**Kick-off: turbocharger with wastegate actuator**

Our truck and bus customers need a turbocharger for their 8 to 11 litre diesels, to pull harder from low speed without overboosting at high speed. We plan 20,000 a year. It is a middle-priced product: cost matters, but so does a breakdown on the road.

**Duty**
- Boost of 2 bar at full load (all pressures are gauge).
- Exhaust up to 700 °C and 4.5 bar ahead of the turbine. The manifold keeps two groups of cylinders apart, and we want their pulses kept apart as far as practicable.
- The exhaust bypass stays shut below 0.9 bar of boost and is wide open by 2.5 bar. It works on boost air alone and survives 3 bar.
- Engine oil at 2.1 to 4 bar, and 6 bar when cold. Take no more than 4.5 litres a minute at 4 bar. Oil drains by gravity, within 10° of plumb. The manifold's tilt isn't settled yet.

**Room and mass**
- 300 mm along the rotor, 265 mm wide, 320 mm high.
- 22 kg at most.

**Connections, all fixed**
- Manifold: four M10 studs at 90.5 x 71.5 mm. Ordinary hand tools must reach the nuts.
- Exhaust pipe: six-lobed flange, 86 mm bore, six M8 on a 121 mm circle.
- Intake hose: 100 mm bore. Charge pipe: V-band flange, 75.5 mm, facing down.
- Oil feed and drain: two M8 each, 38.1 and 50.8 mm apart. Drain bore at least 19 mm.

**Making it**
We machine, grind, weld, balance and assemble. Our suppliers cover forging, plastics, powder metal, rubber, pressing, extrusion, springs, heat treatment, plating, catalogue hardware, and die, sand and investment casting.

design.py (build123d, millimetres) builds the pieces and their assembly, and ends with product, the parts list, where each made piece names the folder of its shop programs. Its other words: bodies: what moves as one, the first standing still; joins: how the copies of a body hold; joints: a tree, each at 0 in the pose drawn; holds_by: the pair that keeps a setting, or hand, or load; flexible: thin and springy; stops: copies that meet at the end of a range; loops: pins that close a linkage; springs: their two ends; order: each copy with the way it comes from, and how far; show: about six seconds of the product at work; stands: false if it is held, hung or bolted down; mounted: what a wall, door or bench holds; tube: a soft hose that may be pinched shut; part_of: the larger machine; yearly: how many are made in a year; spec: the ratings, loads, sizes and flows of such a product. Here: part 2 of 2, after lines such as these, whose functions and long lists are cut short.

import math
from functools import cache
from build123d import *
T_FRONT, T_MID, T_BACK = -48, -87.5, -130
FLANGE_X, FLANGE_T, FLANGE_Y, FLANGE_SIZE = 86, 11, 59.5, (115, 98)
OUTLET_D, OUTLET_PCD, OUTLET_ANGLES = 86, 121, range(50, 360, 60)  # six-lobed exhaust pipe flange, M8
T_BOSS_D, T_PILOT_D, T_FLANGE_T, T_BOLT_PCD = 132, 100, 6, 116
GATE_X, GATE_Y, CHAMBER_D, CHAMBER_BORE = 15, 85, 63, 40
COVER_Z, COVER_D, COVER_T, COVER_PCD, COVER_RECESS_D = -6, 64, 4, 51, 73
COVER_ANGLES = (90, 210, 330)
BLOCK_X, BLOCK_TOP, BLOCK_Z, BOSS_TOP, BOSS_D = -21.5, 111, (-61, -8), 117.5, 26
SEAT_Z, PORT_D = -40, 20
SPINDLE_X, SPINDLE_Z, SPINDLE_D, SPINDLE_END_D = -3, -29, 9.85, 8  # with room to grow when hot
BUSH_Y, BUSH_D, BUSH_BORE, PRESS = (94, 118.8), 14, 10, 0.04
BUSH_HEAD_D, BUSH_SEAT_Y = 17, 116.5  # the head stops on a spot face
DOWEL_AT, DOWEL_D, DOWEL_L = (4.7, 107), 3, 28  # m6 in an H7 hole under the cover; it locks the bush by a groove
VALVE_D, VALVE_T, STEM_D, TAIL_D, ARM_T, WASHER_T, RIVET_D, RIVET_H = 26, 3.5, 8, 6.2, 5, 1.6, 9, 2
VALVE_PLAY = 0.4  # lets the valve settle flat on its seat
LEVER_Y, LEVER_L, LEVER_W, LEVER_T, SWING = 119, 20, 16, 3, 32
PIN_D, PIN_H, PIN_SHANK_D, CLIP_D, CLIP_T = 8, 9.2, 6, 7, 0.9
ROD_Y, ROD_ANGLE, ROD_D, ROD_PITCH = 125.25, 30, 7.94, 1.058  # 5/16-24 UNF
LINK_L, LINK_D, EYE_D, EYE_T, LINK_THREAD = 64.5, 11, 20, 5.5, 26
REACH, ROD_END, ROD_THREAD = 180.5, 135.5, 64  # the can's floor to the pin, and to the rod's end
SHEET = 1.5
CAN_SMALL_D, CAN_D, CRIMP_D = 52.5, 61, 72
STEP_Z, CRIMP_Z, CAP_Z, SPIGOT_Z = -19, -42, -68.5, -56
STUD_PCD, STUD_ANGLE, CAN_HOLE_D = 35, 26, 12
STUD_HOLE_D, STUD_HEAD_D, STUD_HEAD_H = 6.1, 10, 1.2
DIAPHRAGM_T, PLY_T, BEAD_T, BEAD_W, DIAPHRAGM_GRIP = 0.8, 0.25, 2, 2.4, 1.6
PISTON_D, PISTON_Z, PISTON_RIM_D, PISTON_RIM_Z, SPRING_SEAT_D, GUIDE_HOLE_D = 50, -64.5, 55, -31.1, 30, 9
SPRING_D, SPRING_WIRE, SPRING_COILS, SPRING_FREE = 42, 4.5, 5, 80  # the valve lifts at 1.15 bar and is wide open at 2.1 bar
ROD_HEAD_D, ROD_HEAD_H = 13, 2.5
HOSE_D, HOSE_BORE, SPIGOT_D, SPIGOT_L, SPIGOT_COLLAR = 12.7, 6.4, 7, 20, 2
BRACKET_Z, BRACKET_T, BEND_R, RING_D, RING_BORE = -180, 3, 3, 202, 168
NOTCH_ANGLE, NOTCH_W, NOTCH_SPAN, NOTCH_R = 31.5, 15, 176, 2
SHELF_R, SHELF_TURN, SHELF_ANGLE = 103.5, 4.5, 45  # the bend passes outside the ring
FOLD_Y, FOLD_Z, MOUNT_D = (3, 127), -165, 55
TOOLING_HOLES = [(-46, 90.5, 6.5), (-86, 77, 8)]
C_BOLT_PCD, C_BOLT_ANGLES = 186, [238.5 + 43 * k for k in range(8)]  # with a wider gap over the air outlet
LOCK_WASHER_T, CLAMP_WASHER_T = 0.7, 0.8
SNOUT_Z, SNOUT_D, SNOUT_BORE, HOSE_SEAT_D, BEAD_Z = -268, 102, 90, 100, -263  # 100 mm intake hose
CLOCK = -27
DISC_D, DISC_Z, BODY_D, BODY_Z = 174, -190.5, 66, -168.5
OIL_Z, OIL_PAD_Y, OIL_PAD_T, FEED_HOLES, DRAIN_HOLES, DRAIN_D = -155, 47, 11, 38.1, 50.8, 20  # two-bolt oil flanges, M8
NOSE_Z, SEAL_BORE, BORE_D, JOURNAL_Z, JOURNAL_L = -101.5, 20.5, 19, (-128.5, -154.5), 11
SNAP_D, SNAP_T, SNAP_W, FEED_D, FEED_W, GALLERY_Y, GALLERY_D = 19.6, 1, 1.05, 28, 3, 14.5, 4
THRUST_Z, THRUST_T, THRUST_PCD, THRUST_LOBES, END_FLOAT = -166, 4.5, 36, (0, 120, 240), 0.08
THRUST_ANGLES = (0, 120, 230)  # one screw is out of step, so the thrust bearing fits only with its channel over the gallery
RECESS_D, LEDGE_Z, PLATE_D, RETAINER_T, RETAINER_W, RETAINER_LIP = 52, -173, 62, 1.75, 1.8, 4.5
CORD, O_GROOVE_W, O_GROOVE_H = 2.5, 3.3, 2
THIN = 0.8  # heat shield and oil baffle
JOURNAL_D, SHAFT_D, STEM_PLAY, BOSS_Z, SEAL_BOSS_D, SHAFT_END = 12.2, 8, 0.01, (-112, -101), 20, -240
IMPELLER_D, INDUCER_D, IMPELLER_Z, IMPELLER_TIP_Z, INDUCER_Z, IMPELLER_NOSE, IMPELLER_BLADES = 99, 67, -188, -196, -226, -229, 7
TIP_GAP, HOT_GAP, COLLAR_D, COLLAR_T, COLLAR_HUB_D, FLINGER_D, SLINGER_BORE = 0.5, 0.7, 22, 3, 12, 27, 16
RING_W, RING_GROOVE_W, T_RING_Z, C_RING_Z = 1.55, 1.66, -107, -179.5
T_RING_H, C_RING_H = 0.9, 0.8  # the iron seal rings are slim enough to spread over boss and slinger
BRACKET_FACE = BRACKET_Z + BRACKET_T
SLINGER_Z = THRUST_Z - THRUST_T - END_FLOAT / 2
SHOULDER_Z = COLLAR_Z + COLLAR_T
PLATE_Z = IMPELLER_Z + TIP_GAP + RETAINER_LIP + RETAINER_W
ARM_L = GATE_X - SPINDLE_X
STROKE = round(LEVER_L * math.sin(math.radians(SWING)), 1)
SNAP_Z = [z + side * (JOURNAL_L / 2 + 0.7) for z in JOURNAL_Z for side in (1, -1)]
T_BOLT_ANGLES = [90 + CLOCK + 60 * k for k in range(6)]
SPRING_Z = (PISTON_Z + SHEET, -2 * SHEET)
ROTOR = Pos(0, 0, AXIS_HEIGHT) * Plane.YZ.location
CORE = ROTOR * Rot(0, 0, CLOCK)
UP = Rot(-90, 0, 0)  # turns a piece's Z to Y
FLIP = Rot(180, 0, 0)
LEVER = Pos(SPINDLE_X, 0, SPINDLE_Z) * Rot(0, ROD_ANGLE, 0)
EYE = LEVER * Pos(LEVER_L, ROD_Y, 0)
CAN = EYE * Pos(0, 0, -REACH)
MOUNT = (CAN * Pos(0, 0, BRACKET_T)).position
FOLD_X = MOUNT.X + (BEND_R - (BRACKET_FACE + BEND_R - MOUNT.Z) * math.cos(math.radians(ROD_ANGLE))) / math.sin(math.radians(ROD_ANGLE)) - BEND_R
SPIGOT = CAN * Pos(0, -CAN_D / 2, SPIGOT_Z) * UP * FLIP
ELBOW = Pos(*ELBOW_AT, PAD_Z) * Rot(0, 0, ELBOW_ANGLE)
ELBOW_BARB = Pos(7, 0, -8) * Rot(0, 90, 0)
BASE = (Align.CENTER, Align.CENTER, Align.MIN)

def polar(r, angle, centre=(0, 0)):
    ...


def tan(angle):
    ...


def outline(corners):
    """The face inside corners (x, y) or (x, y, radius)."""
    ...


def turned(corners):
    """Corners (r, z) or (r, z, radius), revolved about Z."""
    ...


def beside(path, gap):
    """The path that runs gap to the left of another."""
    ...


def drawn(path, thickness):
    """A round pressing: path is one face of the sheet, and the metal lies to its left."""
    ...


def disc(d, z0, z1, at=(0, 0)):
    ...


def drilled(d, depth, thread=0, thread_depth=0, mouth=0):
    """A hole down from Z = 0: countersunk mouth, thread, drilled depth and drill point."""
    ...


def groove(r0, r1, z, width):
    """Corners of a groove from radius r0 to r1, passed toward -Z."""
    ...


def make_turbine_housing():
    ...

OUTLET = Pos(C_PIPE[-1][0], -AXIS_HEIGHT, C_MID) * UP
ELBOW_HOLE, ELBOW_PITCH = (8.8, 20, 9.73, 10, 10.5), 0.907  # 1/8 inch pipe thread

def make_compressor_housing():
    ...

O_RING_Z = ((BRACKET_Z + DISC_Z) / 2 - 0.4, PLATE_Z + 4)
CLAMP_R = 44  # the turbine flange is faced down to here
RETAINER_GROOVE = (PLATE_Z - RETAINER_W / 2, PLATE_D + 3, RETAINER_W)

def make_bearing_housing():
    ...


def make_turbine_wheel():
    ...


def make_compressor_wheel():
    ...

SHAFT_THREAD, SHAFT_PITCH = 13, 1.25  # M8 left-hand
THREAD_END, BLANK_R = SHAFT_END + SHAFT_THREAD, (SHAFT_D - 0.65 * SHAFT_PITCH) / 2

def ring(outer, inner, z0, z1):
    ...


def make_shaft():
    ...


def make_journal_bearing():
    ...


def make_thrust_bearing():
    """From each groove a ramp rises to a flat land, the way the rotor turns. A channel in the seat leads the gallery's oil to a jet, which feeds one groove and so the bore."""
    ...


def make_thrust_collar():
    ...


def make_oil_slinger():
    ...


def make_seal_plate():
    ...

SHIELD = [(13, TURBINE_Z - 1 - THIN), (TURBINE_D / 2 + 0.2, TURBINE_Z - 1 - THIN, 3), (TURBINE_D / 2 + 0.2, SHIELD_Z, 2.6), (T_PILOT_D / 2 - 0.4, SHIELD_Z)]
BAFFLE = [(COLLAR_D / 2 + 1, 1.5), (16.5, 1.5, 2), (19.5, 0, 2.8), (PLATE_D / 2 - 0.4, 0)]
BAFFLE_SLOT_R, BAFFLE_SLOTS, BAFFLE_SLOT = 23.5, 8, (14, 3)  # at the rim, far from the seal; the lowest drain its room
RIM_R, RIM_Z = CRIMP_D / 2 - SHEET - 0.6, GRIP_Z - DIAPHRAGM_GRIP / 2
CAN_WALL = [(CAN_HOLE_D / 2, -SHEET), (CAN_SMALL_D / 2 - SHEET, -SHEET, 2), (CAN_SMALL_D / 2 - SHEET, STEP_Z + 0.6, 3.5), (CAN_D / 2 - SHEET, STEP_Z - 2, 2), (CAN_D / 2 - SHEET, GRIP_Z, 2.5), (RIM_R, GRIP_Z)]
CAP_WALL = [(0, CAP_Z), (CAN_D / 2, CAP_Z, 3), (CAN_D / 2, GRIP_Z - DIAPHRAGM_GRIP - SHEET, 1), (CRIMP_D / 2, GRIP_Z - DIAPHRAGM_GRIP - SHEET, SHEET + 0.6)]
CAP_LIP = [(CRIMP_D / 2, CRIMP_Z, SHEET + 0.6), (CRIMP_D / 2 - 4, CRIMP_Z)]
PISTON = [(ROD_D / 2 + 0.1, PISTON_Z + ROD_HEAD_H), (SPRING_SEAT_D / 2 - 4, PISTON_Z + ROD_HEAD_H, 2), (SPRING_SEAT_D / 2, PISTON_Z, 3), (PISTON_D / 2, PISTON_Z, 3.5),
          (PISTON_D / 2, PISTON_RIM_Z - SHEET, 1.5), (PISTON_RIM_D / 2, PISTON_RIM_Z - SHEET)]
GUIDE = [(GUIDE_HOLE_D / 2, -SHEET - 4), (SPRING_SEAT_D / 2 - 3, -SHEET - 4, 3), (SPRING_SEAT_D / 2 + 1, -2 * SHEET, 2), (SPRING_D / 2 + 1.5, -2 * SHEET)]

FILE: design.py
DIAPHRAGM = [(0, PISTON_Z - DIAPHRAGM_T), (PISTON_D / 2 + 0.9, PISTON_Z - DIAPHRAGM_T, 4), (PISTON_D / 2 + 2.5, RIM_Z - DIAPHRAGM_T / 2, 1), (RIM_R, RIM_Z - DIAPHRAGM_T / 2)]


def make_heat_shield():
    return drawn(SHIELD, THIN)

def make_oil_baffle():
    with BuildPart() as baffle:
        add(drawn(BAFFLE, THIN))
        with BuildSketch(), PolarLocations(BAFFLE_SLOT_R, BAFFLE_SLOTS):
            SlotOverall(*BAFFLE_SLOT, rotation=90)
        extrude(amount=3, both=True, mode=Mode.SUBTRACT)
    return baffle.part


def make_actuator_can():
    with BuildPart() as can:
        add(drawn(CAN_WALL, SHEET))
        with PolarLocations(STUD_PCD / 2, 2, STUD_ANGLE):
            Hole(STUD_HOLE_D / 2)
    return can.part


def actuator_cap(rim):
    with BuildPart() as cap:
        add(drawn(CAP_WALL + rim, SHEET))
        with Locations(Pos(0, 0, SPIGOT_Z) * UP):
            add(disc(SPIGOT_D + 0.1, -CAN_D, 0), mode=Mode.SUBTRACT)
    return cap.part


def make_actuator_cap():
    return actuator_cap(CAP_LIP)


def make_piston():
    return drawn(PISTON, SHEET)


def make_rod_guide():
    """Two notches clear the heads of the studs."""
    with BuildPart() as guide:
        add(drawn(GUIDE, SHEET))
        with BuildSketch(), PolarLocations(STUD_PCD, 2, STUD_ANGLE):
            SlotCenterToCenter(STUD_PCD, STUD_HEAD_D + 1)
        extrude(amount=-10, mode=Mode.SUBTRACT)
    return guide.part


PLY = beside([*DIAPHRAGM[:-1], (RIM_R - BEAD_W / 3, DIAPHRAGM[-1][1])], DIAPHRAGM_T - PLY_T)


def make_diaphragm_ply():
    """It carries the pressure, on the piston's side of the rubber, and runs into the bead."""
    return drawn(PLY, PLY_T)


def make_diaphragm():
    """A top hat, whose wall rolls between piston and can, with a bead that the crimp squeezes."""
    with BuildPart() as diaphragm:
        add(drawn(DIAPHRAGM, DIAPHRAGM_T))
        add(ring(2 * RIM_R, 2 * (RIM_R - BEAD_W), RIM_Z - BEAD_T / 2, RIM_Z + BEAD_T / 2))
        add(make_diaphragm_ply(), mode=Mode.SUBTRACT)
    return diaphragm.part


def make_spring():
    return ring(SPRING_D, SPRING_D - 2 * SPRING_WIRE, 0, SPRING_Z[1] - SPRING_Z[0])


ROD = [(0, PISTON_Z), (ROD_HEAD_D / 2, PISTON_Z, 0.5), (ROD_HEAD_D / 2, PISTON_Z + ROD_HEAD_H), (ROD_D / 2, PISTON_Z + ROD_HEAD_H), (ROD_D / 2, ROD_END - 0.7), (ROD_D / 2 - 0.7, ROD_END), (0, ROD_END)]
BARB = [(SPIGOT_D / 2, SPIGOT_L - 5), (SPIGOT_D / 2 + 0.5, SPIGOT_L - 5), (SPIGOT_D / 2 + 0.5, SPIGOT_L - 4), (HOSE_BORE / 2 - 0.4, SPIGOT_L)]
SPIGOT_BODY, SPIGOT_BORE = [(SPIGOT_D / 2, -SHEET), (SPIGOT_D / 2, 0), (5, 0), (5, SPIGOT_COLLAR), (SPIGOT_D / 2, SPIGOT_COLLAR), *BARB], 3.5


def make_rod():
    return turned(ROD)


def make_spigot():
    return turned([(SPIGOT_BORE / 2, -SHEET), *SPIGOT_BODY, (SPIGOT_BORE / 2, SPIGOT_L)])


def link_forging(stock=0):
    """A round shank that flares to a ball, pressed flat round the eye."""
    shank, flat = LINK_D / 2, EYE_T / 2
    with BuildPart() as link:
        with BuildSketch(Plane.XZ):
            with BuildLine():
                ball = CenterArc((0, 0), EYE_D / 2, 90, -108)
                Polyline(ball @ 1, (shank, -16), (shank, -LINK_L - stock), (0, -LINK_L - 1.5 * stock), ball @ 0)
            make_face()
        revolve(axis=Axis.Z)
        for turn in (0, 180):
            with BuildSketch(Plane.YZ.rotated((0, 0, turn))):
                add(outline([(flat, EYE_D), (flat, -11.5, 12), (shank + 1, -24), (EYE_D, -24), (EYE_D, EYE_D)]))
            extrude(amount=EYE_D, both=True, mode=Mode.SUBTRACT)
    return link.part


EYE_HOLE_D, LINK_HOLE = PIN_D + 0.2, (6.9, LINK_THREAD + 4, ROD_D, LINK_THREAD)


def make_end_link():
    with BuildPart() as link:
        add(link_forging())
        Cylinder(EYE_HOLE_D / 2, EYE_D, rotation=(90, 0, 0), mode=Mode.SUBTRACT)
        with Locations(Pos(0, 0, -LINK_L) * FLIP):
            add(drilled(*LINK_HOLE), mode=Mode.SUBTRACT)
    return link.part


LEVER_PLAN = [(-8, -LEVER_W / 2, 0.8), (LEVER_L + 8, -LEVER_W / 2, 3), (LEVER_L + 8, LEVER_W / 2, 3), (-8, LEVER_W / 2, 0.8)]
LEVER_HOLES = [(0, SPINDLE_END_D + 0.1), (LEVER_L, PIN_SHANK_D + 0.1)]


def make_lever():
    with BuildPart() as lever:
        with BuildSketch():
            add(outline(LEVER_PLAN))
            for x, d in LEVER_HOLES:
                with Locations((x, 0)):
                    Circle(d / 2, mode=Mode.SUBTRACT)
        extrude(amount=LEVER_T)
    return lever.part


CLIP_Z = ROD_Y + EYE_T / 2 + 0.2 - LEVER_Y - LEVER_T
PIN = [(0, -LEVER_T), (PIN_SHANK_D / 2, -LEVER_T), (PIN_SHANK_D / 2, 0), (PIN_D / 2, 0), (PIN_D / 2, PIN_H, 0.5), (0, PIN_H)]


def make_lever_pin():
    with BuildPart() as pin:
        add(turned(PIN))
        add(ring(PIN_D + 1, CLIP_D, CLIP_Z, CLIP_Z + CLIP_T + 0.05), mode=Mode.SUBTRACT)
    return pin.part


BUSH_L, BUSH_SHANK, BUSH_R = BUSH_Y[1] - BUSH_Y[0], BUSH_SEAT_Y - BUSH_Y[0], (BUSH_D + PRESS) / 2
BUSH_TIP = [(BUSH_R - 0.5, 0), (BUSH_R, 1)]
BUSH_HEAD = [(BUSH_R, BUSH_SHANK, 0.3), (BUSH_HEAD_D / 2, BUSH_SHANK), (BUSH_HEAD_D / 2, BUSH_L)]
BUSH_GROOVE = (DOWEL_AT[0] - SPINDLE_X - DOWEL_D / 2 - 0.1, DOWEL_AT[1] - BUSH_Y[0], DOWEL_D + 0.3)  # radius, place, width


def make_bush():
    return turned([(BUSH_BORE / 2, 0), *BUSH_TIP, *groove(BUSH_R, *BUSH_GROOVE)[::-1], *BUSH_HEAD, (BUSH_BORE / 2, BUSH_L)])


# The spindle stands along Z, with its arm along X at Z = 0 and the valve toward +Y
ARM_Y = SPINDLE_Z - SEAT_Z - VALVE_T
ARM_W, HUB_D, HUB_Z = 13, 13, (-7, BUSH_Y[0] - 0.2 - GATE_Y)
SPINDLE = [(SPINDLE_END_D / 2 - 0.5, LEVER_Y + LEVER_T + 0.5 - GATE_Y), (SPINDLE_END_D / 2, LEVER_Y + LEVER_T - GATE_Y), (SPINDLE_END_D / 2, LEVER_Y - GATE_Y), (SPINDLE_D / 2, LEVER_Y - GATE_Y), (SPINDLE_D / 2, HUB_Z[1])]


def spindle_with_arm(shank):
    with BuildPart() as spindle:
        add(turned([(0, shank[0][1]), *shank, (HUB_D / 2, shank[-1][1]), (HUB_D / 2, HUB_Z[0]), (0, HUB_Z[0])]))
        with BuildSketch(Plane.XZ.offset(-ARM_Y)):
            SlotCenterPoint((ARM_L / 2, 0), (ARM_L, 0), ARM_W)
        extrude(amount=ARM_T)
    return spindle.part


def make_spindle():
    with BuildPart() as spindle:
        add(spindle_with_arm(SPINDLE))
        with Locations((ARM_L, 0, 0)):
            Cylinder((STEM_D + VALVE_PLAY) / 2, 4 * ARM_Y, rotation=(90, 0, 0), mode=Mode.SUBTRACT)
    return spindle.part


WASHER_Z = VALVE_T + ARM_T + VALVE_PLAY
RIVET_Z = WASHER_Z + WASHER_T

VALVE_HEAD = [(0, 0), (VALVE_D / 2, 0, 0.5), (VALVE_D / 2, VALVE_T - 1, 0.5), (7, VALVE_T)]
VALVE_STEM = [(STEM_D / 2, VALVE_T), (STEM_D / 2, WASHER_Z), (TAIL_D / 2, WASHER_Z)]


def make_valve():
    return turned([*VALVE_HEAD, *VALVE_STEM, (TAIL_D / 2, RIVET_Z), (RIVET_D / 2, RIVET_Z), (RIVET_D / 2, RIVET_Z + RIVET_H, 1), (0, RIVET_Z + RIVET_H)])


def make_cover():
    with BuildPart() as cover:
        Cylinder(COVER_D / 2, COVER_T, align=BASE)
        with Locations([polar(COVER_PCD / 2, a) for a in COVER_ANGLES]):
            Hole(3.3)
    return cover.part


CLAMP_T, CLAMP_HOLES = 3, [polar(T_BOLT_PCD / 2, a) for a in (-30, 30)]


def make_clamp_plate():
    with BuildPart() as plate:
        with BuildSketch() as plan:
            Circle(T_BOLT_PCD / 2 + 9.5)
            Circle(CLAMP_R + 1, mode=Mode.SUBTRACT)
            Polygon((0, 0), polar(120, -41), polar(120, 41), align=None, mode=Mode.INTERSECT)
            fillet(plan.vertices(), 3)
            with Locations(CLAMP_HOLES):
                Circle(4.5, mode=Mode.SUBTRACT)
        extrude(amount=CLAMP_T)
    return plate.part


APEX_X = MOUNT.X - (BRACKET_FACE - MOUNT.Z) / tan(ROD_ANGLE)
APEX = Vector(APEX_X, SHELF_R * math.hypot(1, tan(SHELF_TURN)) + APEX_X * tan(SHELF_TURN), BRACKET_FACE)  # ring, shelf and mount meet here


def behind_bracket(depth):
    """All that lies more than depth behind the bracket's front: ring, shelf, slanted mount and folded edge."""
    far, top, floor, side = 170, FOLD_Z + 10, BRACKET_Z - 120, FOLD_X - 30
    corner = (FOLD_X, MOUNT.Z + (MOUNT.X - FOLD_X) * tan(ROD_ANGLE))
    fold = beside([(FOLD_X, top), (FOLD_X, BRACKET_FACE, BEND_R), (far, BRACKET_FACE)], -depth)
    slant = beside([(FOLD_X, top), (*corner, BEND_R), polar(far, -ROD_ANGLE, corner)], -depth)
    ridge = beside([(SHELF_R - 10, BRACKET_FACE), (SHELF_R, BRACKET_FACE, BEND_R + BRACKET_T), polar(far / 2, -SHELF_ANGLE, (SHELF_R, BRACKET_FACE))], -depth)
    shelf, mount = Plane(Rot(0, 0, SHELF_TURN) * Rot(-SHELF_ANGLE, 0, 0)).z_dir, Plane(CAN).z_dir
    valley, half, r = shelf.cross(mount).normalized(), shelf.get_angle(mount) / 2, BEND_R + depth
    with BuildPart() as form:
        with BuildSketch(Plane.XZ):
            add(outline([*fold, (far, floor), (side, floor), (side, top)]))
        extrude(amount=far, both=True)
        with BuildSketch(Plane.YZ.rotated((0, 0, SHELF_TURN))):
            add(outline([(-2 * far, top), (ridge[0][0], top), *ridge, (ridge[-1][0], floor), (-2 * far, floor)]))
        extrude(amount=2 * far, both=True, mode=Mode.INTERSECT)
        with BuildSketch(Plane.XZ):
            add(outline([*slant, (slant[-1][0], floor), (side, floor), (side, top)]))
        extrude(amount=far, both=True)
        with BuildSketch(Plane(APEX + (shelf + mount).normalized() * BEND_R * math.hypot(1, tan(half)) + valley * 6, -(shelf + mount), valley)):
            Polygon(polar(r, -half), polar(r + 2, -half), polar(r + 2, half), polar(r, half), align=None)
            Circle(r, mode=Mode.SUBTRACT)
        extrude(amount=far)
    return form.part


ROD_HOLE_D, ROD_SLOT = 17, (22, 7)  # the slot lets the end link through


def bracket_plan():
    with BuildSketch() as plan:
        Circle(RING_D / 2)
        edge, reach = FOLD_X - BRACKET_T - 1, MOUNT_D / 2 * math.cos(math.radians(ROD_ANGLE))
        Polygon((edge, FOLD_Y[0]), (0, FOLD_Y[0]), polar(RING_D / 2, 90 + SHELF_TURN / 2), (MOUNT.X + reach - 3, ROD_Y + 3), (MOUNT.X, FOLD_Y[1]), (edge, FOLD_Y[1]), align=None)
        with Locations((MOUNT.X - 0.5, ROD_Y)):
            Ellipse(reach + 0.5, MOUNT_D / 2)
    return plan.face()


def bracket_bore():
    with BuildSketch() as bore:
        Circle(RING_BORE / 2)
        Rectangle(NOTCH_SPAN, NOTCH_W, NOTCH_ANGLE)
        fillet([v for v in bore.vertices() if abs(v.Y) > 1], NOTCH_R)
    return bore.face()


def make_bracket():
    with BuildPart() as bracket:
        add(behind_bracket(0))
        add(behind_bracket(BRACKET_T), mode=Mode.SUBTRACT)
        with BuildSketch(Plane.XY.offset(FOLD_Z)):
            add(bracket_plan())
            add(bracket_bore(), mode=Mode.SUBTRACT)
            with Locations([polar(C_BOLT_PCD / 2, a) for a in C_BOLT_ANGLES]):
                Circle(3.3, mode=Mode.SUBTRACT)
            for x, y, d in TOOLING_HOLES:
                with Locations((x, y)):
                    Circle(d / 2, mode=Mode.SUBTRACT)
        extrude(amount=-60, mode=Mode.INTERSECT)
        with BuildSketch(Plane.YZ.offset(FOLD_X + 1)):
            with Locations((sum(FOLD_Y) / 2, FOLD_Z)):
                Rectangle(FOLD_Y[1] - FOLD_Y[0] + 2, 14)
            add(outline([(FOLD_Y[0], FOLD_Z - 20), (FOLD_Y[1], FOLD_Z - 20), (FOLD_Y[1], FOLD_Z, 6), (FOLD_Y[0], FOLD_Z, 4)]), mode=Mode.SUBTRACT)
        extrude(amount=-BRACKET_T - 2, mode=Mode.SUBTRACT)
        with BuildSketch(Plane(CAN).offset(-1)):
            Circle(ROD_HOLE_D / 2)
            SlotOverall(*ROD_SLOT)
            with PolarLocations(STUD_PCD / 2, 2, STUD_ANGLE):
                Circle(3.4)
        extrude(amount=BRACKET_T + 2, mode=Mode.SUBTRACT)
    return bracket.part


# Bought parts
LOCK_NUT_H, WHEEL_NUT_H = 7.5, 9.4


def hexagon(flats, height, bore=0):
    corner = flats / math.sqrt(3)
    edge = (corner - flats / 2) * 0.8
    with BuildPart() as nut:
        with BuildSketch():
            RegularPolygon(corner, 6)
        extrude(amount=height)
        add(turned([(bore / 2, 0), (flats / 2, 0), (corner + 0.1, edge), (corner + 0.1, height - edge), (flats / 2, height), (bore / 2, height)]), mode=Mode.INTERSECT)
    return nut.part


def make_bolt(d, flats, head, length):
    return hexagon(flats, head) + turned([(0, 0), (d / 2, 0), (d / 2, 0.6 - length), (d / 2 - 0.6, -length), (0, -length)])


def make_thrust_screw():
    with BuildPart() as screw:
        add(turned([(0, 0), (4.48, 0), (2, -2.48), (2, -11.6), (1.6, -12), (0, -12)]))
        with BuildSketch():
            RegularPolygon(1.25, 6, major_radius=False)
        extrude(amount=-1.76, mode=Mode.SUBTRACT)
    return screw.part


def make_stud():
    return turned([(0, -STUD_HEAD_H), (STUD_HEAD_D / 2, -STUD_HEAD_H), (STUD_HEAD_D / 2, 0), (3, 0), (3, 11.4), (2.4, 12), (0, 12)])


def make_lock_nut():
    with BuildPart() as nut:
        add(hexagon(11, 4.5, 6))
        add(turned([(3, 4), (5, 4), (5, LOCK_NUT_H - 0.5), (4.5, LOCK_NUT_H), (3, LOCK_NUT_H)]))
        with Locations((0, 0, LOCK_NUT_H - 0.5)):
            Box(0.8, 11, 4, mode=Mode.SUBTRACT)
    return nut.part


def make_wheel_nut():
    return hexagon(13, WHEEL_NUT_H, SHAFT_D) + ring(17.9, SHAFT_D, 0, 1.2)


def make_dowel():
    r = (DOWEL_D + 0.01) / 2
    return turned([(0, 0), (r - 0.3, 0), (r, 0.3), (r, DOWEL_L - 0.3), (r - 0.3, DOWEL_L), (0, DOWEL_L)])


def split_ring(outer, inner, thickness, gap):
    with BuildPart() as clip:
        with BuildSketch():
            Circle(outer / 2)
            Circle(inner / 2, mode=Mode.SUBTRACT)
            Rectangle(gap, outer, align=(Align.CENTER, Align.MIN), mode=Mode.SUBTRACT)
        extrude(amount=thickness / 2, both=True)
    return clip.part


def make_e_clip():
    with BuildPart() as clip:
        with BuildSketch():
            Circle(7)
            Circle(CLIP_D / 2, mode=Mode.SUBTRACT)
            Polygon((-2.9, 0), (2.9, 0), (2.9, 3), (4.5, 7), (-4.5, 7), (-2.9, 3), align=None, mode=Mode.SUBTRACT)
        extrude(amount=CLIP_T)
    return clip.part


def make_o_ring(bore):
    return Solid.make_torus((bore + CORD) / 2, CORD / 2)


def make_elbow():
    with BuildPart() as elbow:
        add(disc(ELBOW_HOLE[2], -2, 7))
        with Locations((0, 0, -8)):
            Box(12, 12, 13)
        with Locations(ELBOW_BARB):
            add(turned([(0, -2), (SPIGOT_D / 2, -2), *BARB, (0, SPIGOT_L)]))
            add(disc(SPIGOT_BORE, -7, SPIGOT_L), mode=Mode.SUBTRACT)
        add(disc(5, -10, 7), mode=Mode.SUBTRACT)
    return elbow.part


HOSE_ENDS = (SPIGOT, ELBOW * ELBOW_BARB)


def make_hose():
    (a, b), (d, c) = ([(end * Pos(0, 0, z)).position for z in (SPIGOT_COLLAR, SPIGOT_L + 1)] for end in HOSE_ENDS)
    with BuildPart() as hose:
        with BuildLine() as path:
            Line(a, b)
            Spline(b, (-95, 28, -246), (-81, -5, -249), c, tangents=(b - a, d - c))
            Line(c, d)
        with BuildSketch(Plane(a, z_dir=b - a)):
            Circle(HOSE_D / 2)
            Circle(HOSE_BORE / 2, mode=Mode.SUBTRACT)
        sweep(path=path.line)
    return hose.part


def make_hose_clamp():
    with BuildPart() as clamp:
        with BuildSketch():
            Circle(HOSE_D / 2 + 0.4)
            with Locations((HOSE_D / 2 + 1, 0)):
                RectangleRounded(5, 6, 1)
                RectangleRounded(3.6, 4.6, 0.4, mode=Mode.SUBTRACT)
            Circle(HOSE_D / 2 - 0.3, mode=Mode.SUBTRACT)
        extrude(amount=7)
    return clamp.part


if __name__ == "__main__":
    m6, m8, cover_bolt = make_bolt(6, 10, 4, 16), make_bolt(8, 13, 5.3, 16), make_bolt(6, 10, 4, 12)
    lock_washer, clamp_washer = ring(11, 6.4, 0, LOCK_WASHER_T), ring(15, 8.4, 0, CLAMP_WASHER_T)
    journal, snap_ring, clamp_plate, thrust_screw = make_journal_bearing(), split_ring(SNAP_D, 16.1, SNAP_T, 4), make_clamp_plate(), make_thrust_screw()
    stud, lock_nut, hose_clamp = make_stud(), make_lock_nut(), make_hose_clamp()
    m6_seats = [ROTOR * Pos(*polar(C_BOLT_PCD / 2, a), BRACKET_FACE) for a in C_BOLT_ANGLES]
    m8_seats = [ROTOR * Pos(*polar(T_BOLT_PCD / 2, a), T_BACK - CLAMP_T) * FLIP for a in T_BOLT_ANGLES]
    cover_seats = [ROTOR * Pos(*polar(COVER_PCD / 2, a, (GATE_X, GATE_Y)), COVER_Z + COVER_T) for a in COVER_ANGLES]
    actuator, valve = ROTOR * CAN, ROTOR * Pos(GATE_X, GATE_Y, SEAT_Z)
    studs = [actuator * Pos(*polar(STUD_PCD / 2, STUD_ANGLE + a)) for a in (0, 180)]
    pin = ROTOR * LEVER * Pos(LEVER_L, LEVER_Y + LEVER_T, 0) * UP
    assembly = Compound(children=[
        ROTOR * make_turbine_housing(),  # Turbine housing-1
        CORE * make_bearing_housing(),  # Bearing housing-1
        ROTOR * make_compressor_housing(),  # Compressor housing-1
        ROTOR * make_bracket(),  # Bracket-1
        ROTOR * make_shaft(),  # Shaft-1
        ROTOR * make_turbine_wheel(),  # Turbine wheel-1
        ROTOR * make_compressor_wheel(),  # Compressor wheel-1
        ROTOR * Pos(0, 0, IMPELLER_NOSE) * FLIP * make_wheel_nut(),  # Wheel nut-1
        ROTOR * Pos(0, 0, SHOULDER_Z) * FLIP * make_thrust_collar(),  # Thrust collar-1
        ROTOR * Pos(0, 0, SLINGER_Z) * FLIP * make_oil_slinger(),  # Oil slinger-1
        *[CORE * Pos(0, 0, z) * journal for z in JOURNAL_Z],  # Journal bearing
        *[CORE * Pos(0, 0, z) * snap_ring for z in SNAP_Z],  # Snap ring
        CORE * Pos(0, 0, THRUST_Z - THRUST_T) * make_thrust_bearing(),  # Thrust bearing-1
        *[CORE * Pos(*polar(THRUST_PCD / 2, a), THRUST_Z - THRUST_T + 0.12) * FLIP * thrust_screw for a in THRUST_ANGLES],  # Thrust screw
        CORE * Pos(0, 0, LEDGE_Z - THIN) * make_oil_baffle(),  # Oil baffle-1
        CORE * Pos(0, 0, PLATE_Z) * make_seal_plate(),  # Seal plate-1
        CORE * Pos(0, 0, PLATE_Z - RETAINER_T / 2) * split_ring(RETAINER_GROOVE[1], 54, RETAINER_T, 12),  # Retaining ring-1
        CORE * Pos(0, 0, T_RING_Z) * split_ring(SEAL_BORE, SEAL_BORE - 2 * T_RING_H, RING_W, 0.1),  # Turbine seal ring-1
        CORE * Pos(0, 0, C_RING_Z) * split_ring(SLINGER_BORE, SLINGER_BORE - 2 * C_RING_H, RING_W, 0.1),  # Compressor seal ring-1
        ROTOR * Pos(0, 0, O_RING_Z[0]) * make_o_ring(DISC_D - 2 * O_GROOVE_H),  # Housing O-ring-1
        ROTOR * Pos(0, 0, O_RING_Z[1]) * make_o_ring(PLATE_D - 2 * O_GROOVE_H),  # Plate O-ring-1
        ROTOR * make_heat_shield(),  # Heat shield-1
        *[ROTOR * Rot(0, 0, a + 30) * Pos(0, 0, T_BACK - CLAMP_T) * clamp_plate for a in T_BOLT_ANGLES[::2]],  # Clamp plate
        *[seat * clamp_washer for seat in m8_seats],  # Clamp washer
        *[seat * Pos(0, 0, CLAMP_WASHER_T) * m8 for seat in m8_seats],  # M8 bolt
        *[seat * lock_washer for seat in m6_seats],  # Lock washer
        *[seat * Pos(0, 0, LOCK_WASHER_T) * Rot(0, 0, 30) * m6 for seat in m6_seats],  # M6 bolt
        ROTOR * Pos(GATE_X, GATE_Y, COVER_Z) * make_cover(),  # Cover-1
        *[seat * lock_washer for seat in cover_seats],  # Cover washer
        *[seat * Pos(0, 0, LOCK_WASHER_T) * Rot(0, 0, 30) * cover_bolt for seat in cover_seats],  # Cover bolt
        ROTOR * Pos(SPINDLE_X, BUSH_Y[0], SPINDLE_Z) * UP * make_bush(),  # Bush-1
        ROTOR * Pos(*DOWEL_AT, COVER_Z - DOWEL_L - 0.5) * make_dowel(),  # Dowel-1
        ROTOR * Pos(SPINDLE_X, GATE_Y, SPINDLE_Z) * UP * make_spindle(),  # Spindle-1
        valve * make_valve(),  # Valve-1
        valve * Pos(0, 0, WASHER_Z) * ring(12, 6.4, 0, WASHER_T),  # Valve washer-1
        ROTOR * LEVER * Pos(0, LEVER_Y, 0) * UP * make_lever(),  # Lever-1
        pin * make_lever_pin(),  # Lever pin-1
        pin * Pos(0, 0, CLIP_Z) * Rot(0, 0, -30) * make_e_clip(),  # E-clip-1
        ROTOR * EYE * make_end_link(),  # End link-1
        ROTOR * EYE * Pos(0, 0, -LINK_L) * FLIP * hexagon(12.7, 4.8, ROD_D),  # Jam nut-1
        actuator * make_rod(),  # Rod-1
        actuator * make_piston(),  # Piston-1
        actuator * make_diaphragm(),  # Diaphragm-1
        actuator * make_diaphragm_ply(),  # Diaphragm ply-1
        actuator * Pos(0, 0, SPRING_Z[0]) * make_spring(),  # Spring-1
        actuator * make_rod_guide(),  # Rod guide-1
        actuator * make_actuator_can(),  # Actuator can-1
        actuator * make_actuator_cap(),  # Actuator cap-1
        *[place * Pos(0, 0, -SHEET) * stud for place in studs],  # Stud
        *[place * Pos(0, 0, BRACKET_T) * lock_nut for place in studs],  # Lock nut
        ROTOR * SPIGOT * make_spigot(),  # Spigot-1
        ROTOR * ELBOW * make_elbow(),  # Elbow-1
        ROTOR * make_hose(),  # Hose-1
        *[ROTOR * end * Pos(0, 0, SPIGOT_COLLAR + 2) * Rot(0, 0, ear) * hose_clamp for end, ear in zip(HOSE_ENDS, (215, 0))],  # Hose clamp
    ])


def made(name, material, finish, **more):
    return {name: {"folder": name.lower().replace(" ", "_"), "material": material, "finish": finish, **more}}


def copies(name, count):
    return [f"{name}-{k + 1}" for k in range(count)]


def thread(male, d, pitch, z0, z1, **more):
    return {"male": male, "d": d, "pitch": pitch, "from": [0, 0, z0], "to": [0, 0, z1], **more}


def spot(place, *point):
    return [round(v, 3) for v in (ROTOR * place * Pos(*point)).position]


def way(place, length=1):
    return [round(v * length, 4) for v in Plane(ROTOR * place).z_dir]


def put(names, side=None, travel=None, **more):
    return {"put": [names] if isinstance(names, str) else names, **({"from": side, "travel": travel} if side else {}), **more}


HOT, COLD, ABOVE, ALONG, BACK = [1, 0, 0], [-1, 0, 0], [0, 0, 1], way(CAN), way(CAN, -1)
LIFT = LEVER_Y + LEVER_T + PIN_H - ROD_Y + EYE_T / 2 + 0.1
STAINLESS, PRESSING, HEADING = "stainless steel 304", "steel DC01", "cold-heading steel C10C"
ACTUATOR_BAR = 3
PUSH = round(ACTUATOR_BAR / 10 * math.pi * ((PISTON_D + CAN_D) / 2 - SHEET) ** 2 / 4)  # newtons on the diaphragm
HEAT_PROOF = {"material": STAINLESS, "finish": "stainless steel"}
product = {
    "name": "Turbocharger with wastegate actuator",
    "yearly": 20000,
    "part_of": "diesel engine",
    "stands": False,
    "mounted": ["Turbine housing-1"],
    "pieces": {
        **made("Turbine housing", "ductile iron SiMo", "cast iron"),
        **made("Bearing housing", "cast iron", "cast iron"),
        **made("Compressor housing", "aluminium A356", "aluminium"),
        **made("Bracket", "structural steel S355", "zinc steel"),
        **made("Shaft", "alloy steel 42CrMo4", "steel", threads=[thread(True, SHAFT_D, SHAFT_PITCH, SHAFT_END, THREAD_END, left=True)]),
        **made("Turbine wheel", "nickel alloy 713C", "stainless steel"),
        **made("Compressor wheel", "aluminium 354", "aluminium"),
        **made("Thrust collar", "alloy steel 42CrMo4", "steel"),
        **made("Oil slinger", "alloy steel 42CrMo4", "steel"),
        **made("Journal bearing", "phosphor bronze", "bronze"),
        **made("Thrust bearing", "sintered bronze", "bronze"),
        **made("Oil baffle", PRESSING, "steel"),
        **made("Seal plate", "sintered steel", "blackened steel"),
        **made("Heat shield", STAINLESS, "stainless steel"),
        **made("Clamp plate", STAINLESS, "stainless steel"),
        **made("Cover", STAINLESS, "stainless steel"),
        **made("Bush", "sintered stainless steel 310", "stainless steel"),
        **made("Spindle", "stainless steel 310", "stainless steel"),
        **made("Valve", "stainless steel 310", "stainless steel", set=True),
        **made("Lever", STAINLESS, "stainless steel"),
        **made("Lever pin", STAINLESS, "stainless steel"),
        **made("End link", "steel C45", "zinc steel", threads=[thread(False, ROD_D, ROD_PITCH, -LINK_L, LINK_THREAD - LINK_L)]),
        **made("Rod", HEADING, "zinc steel", threads=[thread(True, ROD_D, ROD_PITCH, ROD_END - ROD_THREAD, ROD_END)]),
        **made("Piston", PRESSING, "zinc steel"),
        **made("Diaphragm", "silicone", "#a8402c rubber"),
        **made("Diaphragm ply", "fabric", "#d8c070 fabric"),  # knitted aramid
        **made("Spring", "spring steel", "blackened steel"),

        **made("Rod guide", PRESSING, "zinc steel"),
        **made("Actuator can", PRESSING, "zinc steel"),
        **made("Actuator cap", PRESSING, "zinc steel", set=True),
        **made("Spigot", HEADING, "zinc steel"),
        "M6 bolt": {"bought": "ISO4017 M6x16"},
        "M8 bolt": {"bought": "ISO4017 M8x16", **HEAT_PROOF},  # of a heat-resisting grade
        "Cover bolt": {"bought": "ISO4017 M6x12", **HEAT_PROOF},
        "Dowel": {"bought": "ISO2338 3x28", **HEAT_PROOF},
        "Thrust screw": {"bought": "ISO10642 M4x12 with locking patch"},
        "Stud": {"bought": "projection weld stud M6x12, head 10", "material": "steel", "finish": "zinc steel", "threads": [thread(True, 6, 1, 2, 12)]},
        "E-clip": {"bought": "DIN6799 7", "material": "stainless spring steel 301", "finish": "stainless steel", "flexible": True},
        "Housing O-ring": {"bought": "ORING 170x2.5 FKM", "material": "rubber FKM"},
        "Plate O-ring": {"bought": "ORING 58x2.5 FKM", "material": "rubber FKM"},
        "Lock washer": {"bought": "toothed lock washer DIN 6797 J 6.4", "material": "spring steel", "finish": "zinc steel"},
        "Cover washer": {"bought": "toothed lock washer DIN 6797 J 6.4, A2", **HEAT_PROOF},
        "Clamp washer": {"bought": "toothed lock washer DIN 6797 J 8.4, A2", **HEAT_PROOF},
        "Valve washer": {"bought": "ISO7089 M6", **HEAT_PROOF},
        "Lock nut": {"bought": "slotted all-metal lock nut M6", "material": "steel", "finish": "zinc steel", "threads": [thread(False, 6, 1, 0, LOCK_NUT_H)]},
        "Jam nut": {"bought": "jam nut 5/16-24 UNF", "material": "steel", "finish": "zinc steel", "threads": [thread(False, ROD_D, ROD_PITCH, 0, 4.8)]},
        "Wheel nut": {"bought": "all-metal flange lock nut DIN 6927 M8 left-hand", "material": "steel", "finish": "steel", "threads": [thread(False, SHAFT_D, SHAFT_PITCH, 0, WHEEL_NUT_H, left=True)]},
        "Snap ring": {"bought": "turbocharger bearing snap ring 19 x 1", "material": "spring steel", "finish": "blackened steel", "flexible": True},
        "Retaining ring": {"bought": "bevelled internal circlip 62 x 1.75", "material": "spring steel", "finish": "blackened steel", "flexible": True},  # its bevel wedges the seal plate home; ring and groove are drawn square
        "Turbine seal ring": {"bought": "split piston ring 20.5 x 1.55, wall 0.9", "material": "cast iron", "finish": "steel", "flexible": True},
        "Compressor seal ring": {"bought": "split piston ring 16 x 1.55, wall 0.8", "material": "cast iron", "finish": "steel", "flexible": True},
        "Elbow": {"bought": "hose elbow 1/8 BSPT for 1/4 inch hose", "material": "brass", "finish": "brass", "threads": [thread(True, ELBOW_HOLE[2], ELBOW_PITCH, 0, 7)]},  # its taper thread, which seals with paste, is drawn parallel
        "Hose": {"bought": "reinforced silicone hose 6.4 x 12.7", "material": "silicone", "finish": "black rubber", "flexible": True, "tube": HOSE_D},
        "Hose clamp": {"bought": "one-ear hose clip 13.3", "material": STAINLESS, "finish": "stainless steel", "flexible": True},
    },
    "bodies": {
        "frame": [],
        # the nut clamps wheel, slinger and collar to the shaft's shoulder, and the drive tightens it
        "rotor": ["Shaft-1", "Turbine wheel-1", "Compressor wheel-1", "Wheel nut-1", "Thrust collar-1", "Oil slinger-1"],
        "flap": ["Spindle-1", "Valve-1", "Valve washer-1", "Lever-1", "Lever pin-1", "E-clip-1"],
        "rod": ["Rod-1", "Piston-1", "End link-1", "Jam nut-1"],
    },
    "joins": [
        ["Shaft-1", "Turbine wheel-1", "weld"],  # electron beam, without a bead
        ["Bush-1", "Turbine housing-1", "press"],
        ["Dowel-1", "Turbine housing-1", "press"],
        ["Valve-1", "Valve washer-1", "stake"],
        ["Lever-1", "Spindle-1", "weld"],  # TIG, with the valve held shut
        ["Lever pin-1", "Lever-1", "weld"],  # TIG, from below
        ["E-clip-1", "Lever pin-1", "snap"],
        ["Piston-1", "Rod-1", "weld"],  # projection
        ["Diaphragm-1", "Diaphragm ply-1", "overmould"],
        ["Spigot-1", "Actuator cap-1", "weld"],  # laser, airtight all round
        ["Actuator cap-1", "Actuator can-1", "crimp"],
        *[[name, "Actuator can-1", "weld"] for name in copies("Stud", 2)],  # projection, under the head
        *[[name, "Bearing housing-1", "snap"] for name in [*copies("Snap ring", 4), "Retaining ring-1"]],
        *[[name, "Hose-1", "clamp"] for name in copies("Hose clamp", 2)],
        ["Hose-1", "Spigot-1", "press"],
        ["Hose-1", "Elbow-1", "press"],
    ],
    "joints": [
        {"name": "spin", "type": "hinge", "on": "frame", "moves": "rotor", "at": spot(Pos(), 0, 0, JOURNAL_Z[0]), "axis": HOT, "holds_by": "load"},
        {"name": "gate", "type": "hinge", "on": "frame", "moves": "flap", "at": spot(LEVER, 0, BOSS_TOP - 10, 0), "axis": [0, 0, -1]},
        # the rod rocks in its guide while the diaphragm gives sideways; both are taken as one pivot
        {"name": "stroke", "type": "turn-slide", "on": "frame", "moves": "rod", "at": spot(CAN, 0, 0, PISTON_RIM_Z), "axis": ALONG, "about": ABOVE, "range": {"slide": [0, STROKE]}, "holds_by": "load"},
    ],
    "loops": [{"between": ["rod", "flap"], "at": spot(EYE, 0, 0, 0), "axis": ABOVE}],
    "stops": [{"joint": "stroke.slide", "at": 0, "between": ["Valve-1", "Turbine housing-1"]}, {"joint": "stroke.slide", "at": STROKE, "between": ["Piston-1", "Actuator can-1"]}],
    "springs": [{"copy": "Spring-1", "from": ["rod", spot(CAN, 0, 0, SPRING_Z[0])], "to": ["frame", spot(CAN, 0, 0, SPRING_Z[1])]}],
    "order": [
        {"group": "flap", "steps": [put("Spindle-1"), put("Valve washer-1", HOT, 10), put("Valve-1", COLD, 20)]},
        {"group": "lever", "steps": [put("Lever-1"), put("Lever pin-1", ABOVE, 10)]},
        {"group": "turbine", "steps": [
            put("Turbine housing-1"), put("Bush-1", ABOVE, 30), put("Dowel-1", HOT, 40),
            put("@flap", path=[[0, 0, -100], [60, 0, 0]]), put("@lever", ABOVE, 10),
            put("Cover-1", HOT, 15), put(copies("Cover washer", 3), HOT, 10), put(copies("Cover bolt", 3), HOT, 25)]},
        {"group": "rotor", "steps": [put("Shaft-1"), put("Turbine wheel-1", HOT, 10), put("Turbine seal ring-1", COLD, 140)]},
        {"group": "seal", "steps": [put("Oil slinger-1"), put("Compressor seal ring-1", COLD, 15), put("Seal plate-1", COLD, 20), put("Plate O-ring-1", COLD, 15)]},
        {"group": "core", "steps": [
            put("Bearing housing-1"),
            put("Snap ring-2", HOT, 40), put("Journal bearing-1", HOT, 40), put("Snap ring-1", HOT, 30),
            put("Snap ring-3", COLD, 50), put("Journal bearing-2", COLD, 50), put("Snap ring-4", COLD, 40),
            put("Heat shield-1", HOT, 30), put("@rotor", HOT, 150),
            put("Thrust collar-1", COLD, 85), put("Thrust bearing-1", COLD, 85), put(copies("Thrust screw", 3), COLD, 40),
            put("Oil baffle-1", COLD, 80), put("@seal", COLD, 80), put("Retaining ring-1", COLD, 65),
            put("Compressor wheel-1", COLD, 60), put("Wheel nut-1", COLD, 20),  # the core is then spun on its own oil, and its balance trimmed at the nut
            put("Housing O-ring-1", COLD, 20)]},
        put("@core"),  # it stands in a nest, turbine end up; the bracket lies on its disc while the turbine housing is lowered on
        put("Bracket-1", HOT, 170),
        put("@turbine", HOT, 100),
        *[put(f"Clamp plate-{k + 1}", [0, *polar(1, a + 30)], 50) for k, a in enumerate(T_BOLT_ANGLES[::2])],
        *[put(f"{name}-{k + 1}", path=[[-18, 0, 0], [0, *polar(90, a)]]) for k, a in enumerate(T_BOLT_ANGLES) for name in ("Clamp washer", "M8 bolt")],
        {"group": "cap", "steps": [put("Actuator cap-1"), put("Spigot-1", [0, 0, -1], 10)]},
        {"group": "piston", "steps": [put("Piston-1"), put("Rod-1", BACK, 210)]},
        {"group": "diaphragm", "steps": [put("Diaphragm ply-1"), put("Diaphragm-1", BACK, 30)]},
        {"group": "actuator", "steps": [
            put("Actuator can-1"), put(copies("Stud", 2), BACK, 65), put("Rod guide-1", BACK, 55), put("Spring-1", BACK, 70),
            put("@piston", BACK, 190), put("@diaphragm", BACK, 30), put("@cap", BACK, 30),
            put("Jam nut-1", ALONG, 30), put("End link-1", ALONG, 30)]},
        # with the bracket still loose, the link passes through it and is lowered onto the pin; bolting the bracket down then draws the valve shut
        put("@actuator", path=[[0, 0, LIFT], way(CAN, -20), [0, 0, -LIFT / 2], way(CAN, -200)], aside={"Bracket-1": [*way(CAN, 12)[:2], LIFT / 2]}),
        put(copies("Lock nut", 2), ALONG, 15),
        put("Compressor housing-1", COLD, 70),
        *[put(f"{name}-{k + 1}", path=[[18 if k < 5 else 30, 0, 0], [0, *polar(70, a)]]) for k, a in enumerate(C_BOLT_ANGLES) for name in ("Lock washer", "M6 bolt")],
        put("E-clip-1", way(LEVER * Rot(0, 210, 0)), 15),
        put("Elbow-1", COLD, 15),
        {"group": "hose", "steps": [put("Hose-1"), put("Hose clamp-1", ABOVE, 15), put("Hose clamp-2", way(ELBOW * ELBOW_BARB, -1), 15)]},
        put("@hose", COLD, 40),
    ],
    "show": [
        {"move": {"spin": 720}, "seconds": 2, "steady": True},
        {"move": {"spin": 1440, "stroke.slide": STROKE}, "seconds": 2, "steady": True},
        {"move": {"spin": 2160, "stroke.slide": 0}, "seconds": 2, "steady": True},
    ],
    "spec": {
        "grams": 19000,
        "mates": [["Turbine housing-1", f"PCD {OUTLET_PCD}"], ["Bearing housing-1", f"holes {FEED_HOLES}"], ["Bearing housing-1", f"holes {DRAIN_HOLES}"]],
        "hot": {"Turbine housing-1": 700, "Turbine wheel-1": 700, "Valve-1": 700},
        "loads": [{"in": "Actuator cap-1", "bar": ACTUATOR_BAR}, {"in": "Compressor housing-1", "bar": 2}, {"in": "Turbine housing-1", "bar": 4.5}],
        "work": [{"drive": "stroke.slide", "by": "fluid", "out": "gate", "travel": SWING, "rated": PUSH}],
        "flows": [
            {"of": "air", "bar": 2, "in": spot(Pos(), 0, 0, SNOUT_Z + 5), "out": spot(OUTLET, 0, 0, 5)},
            {"of": "air", "bar": 2, "in": spot(OUTLET, 0, 0, 5), "out": spot(CAN, 0, 0, CAP_Z + SHEET + 0.8)},  # boost, through the hose to the diaphragm
            {"of": "exhaust gas", "bar": 4.5, "in": spot(Pos(), FLANGE_X + FLANGE_T - 3, FLANGE_Y, T_MID + 18), "out": spot(Pos(), 0, 0, -5)},
            {"of": "oil", "bar": 6, "in": spot(Rot(0, 0, CLOCK), 0, OIL_PAD_Y - 15, OIL_Z), "out": spot(Rot(0, 0, CLOCK), 0, 15 - OIL_PAD_Y, OIL_Z)},
        ],
    },
}
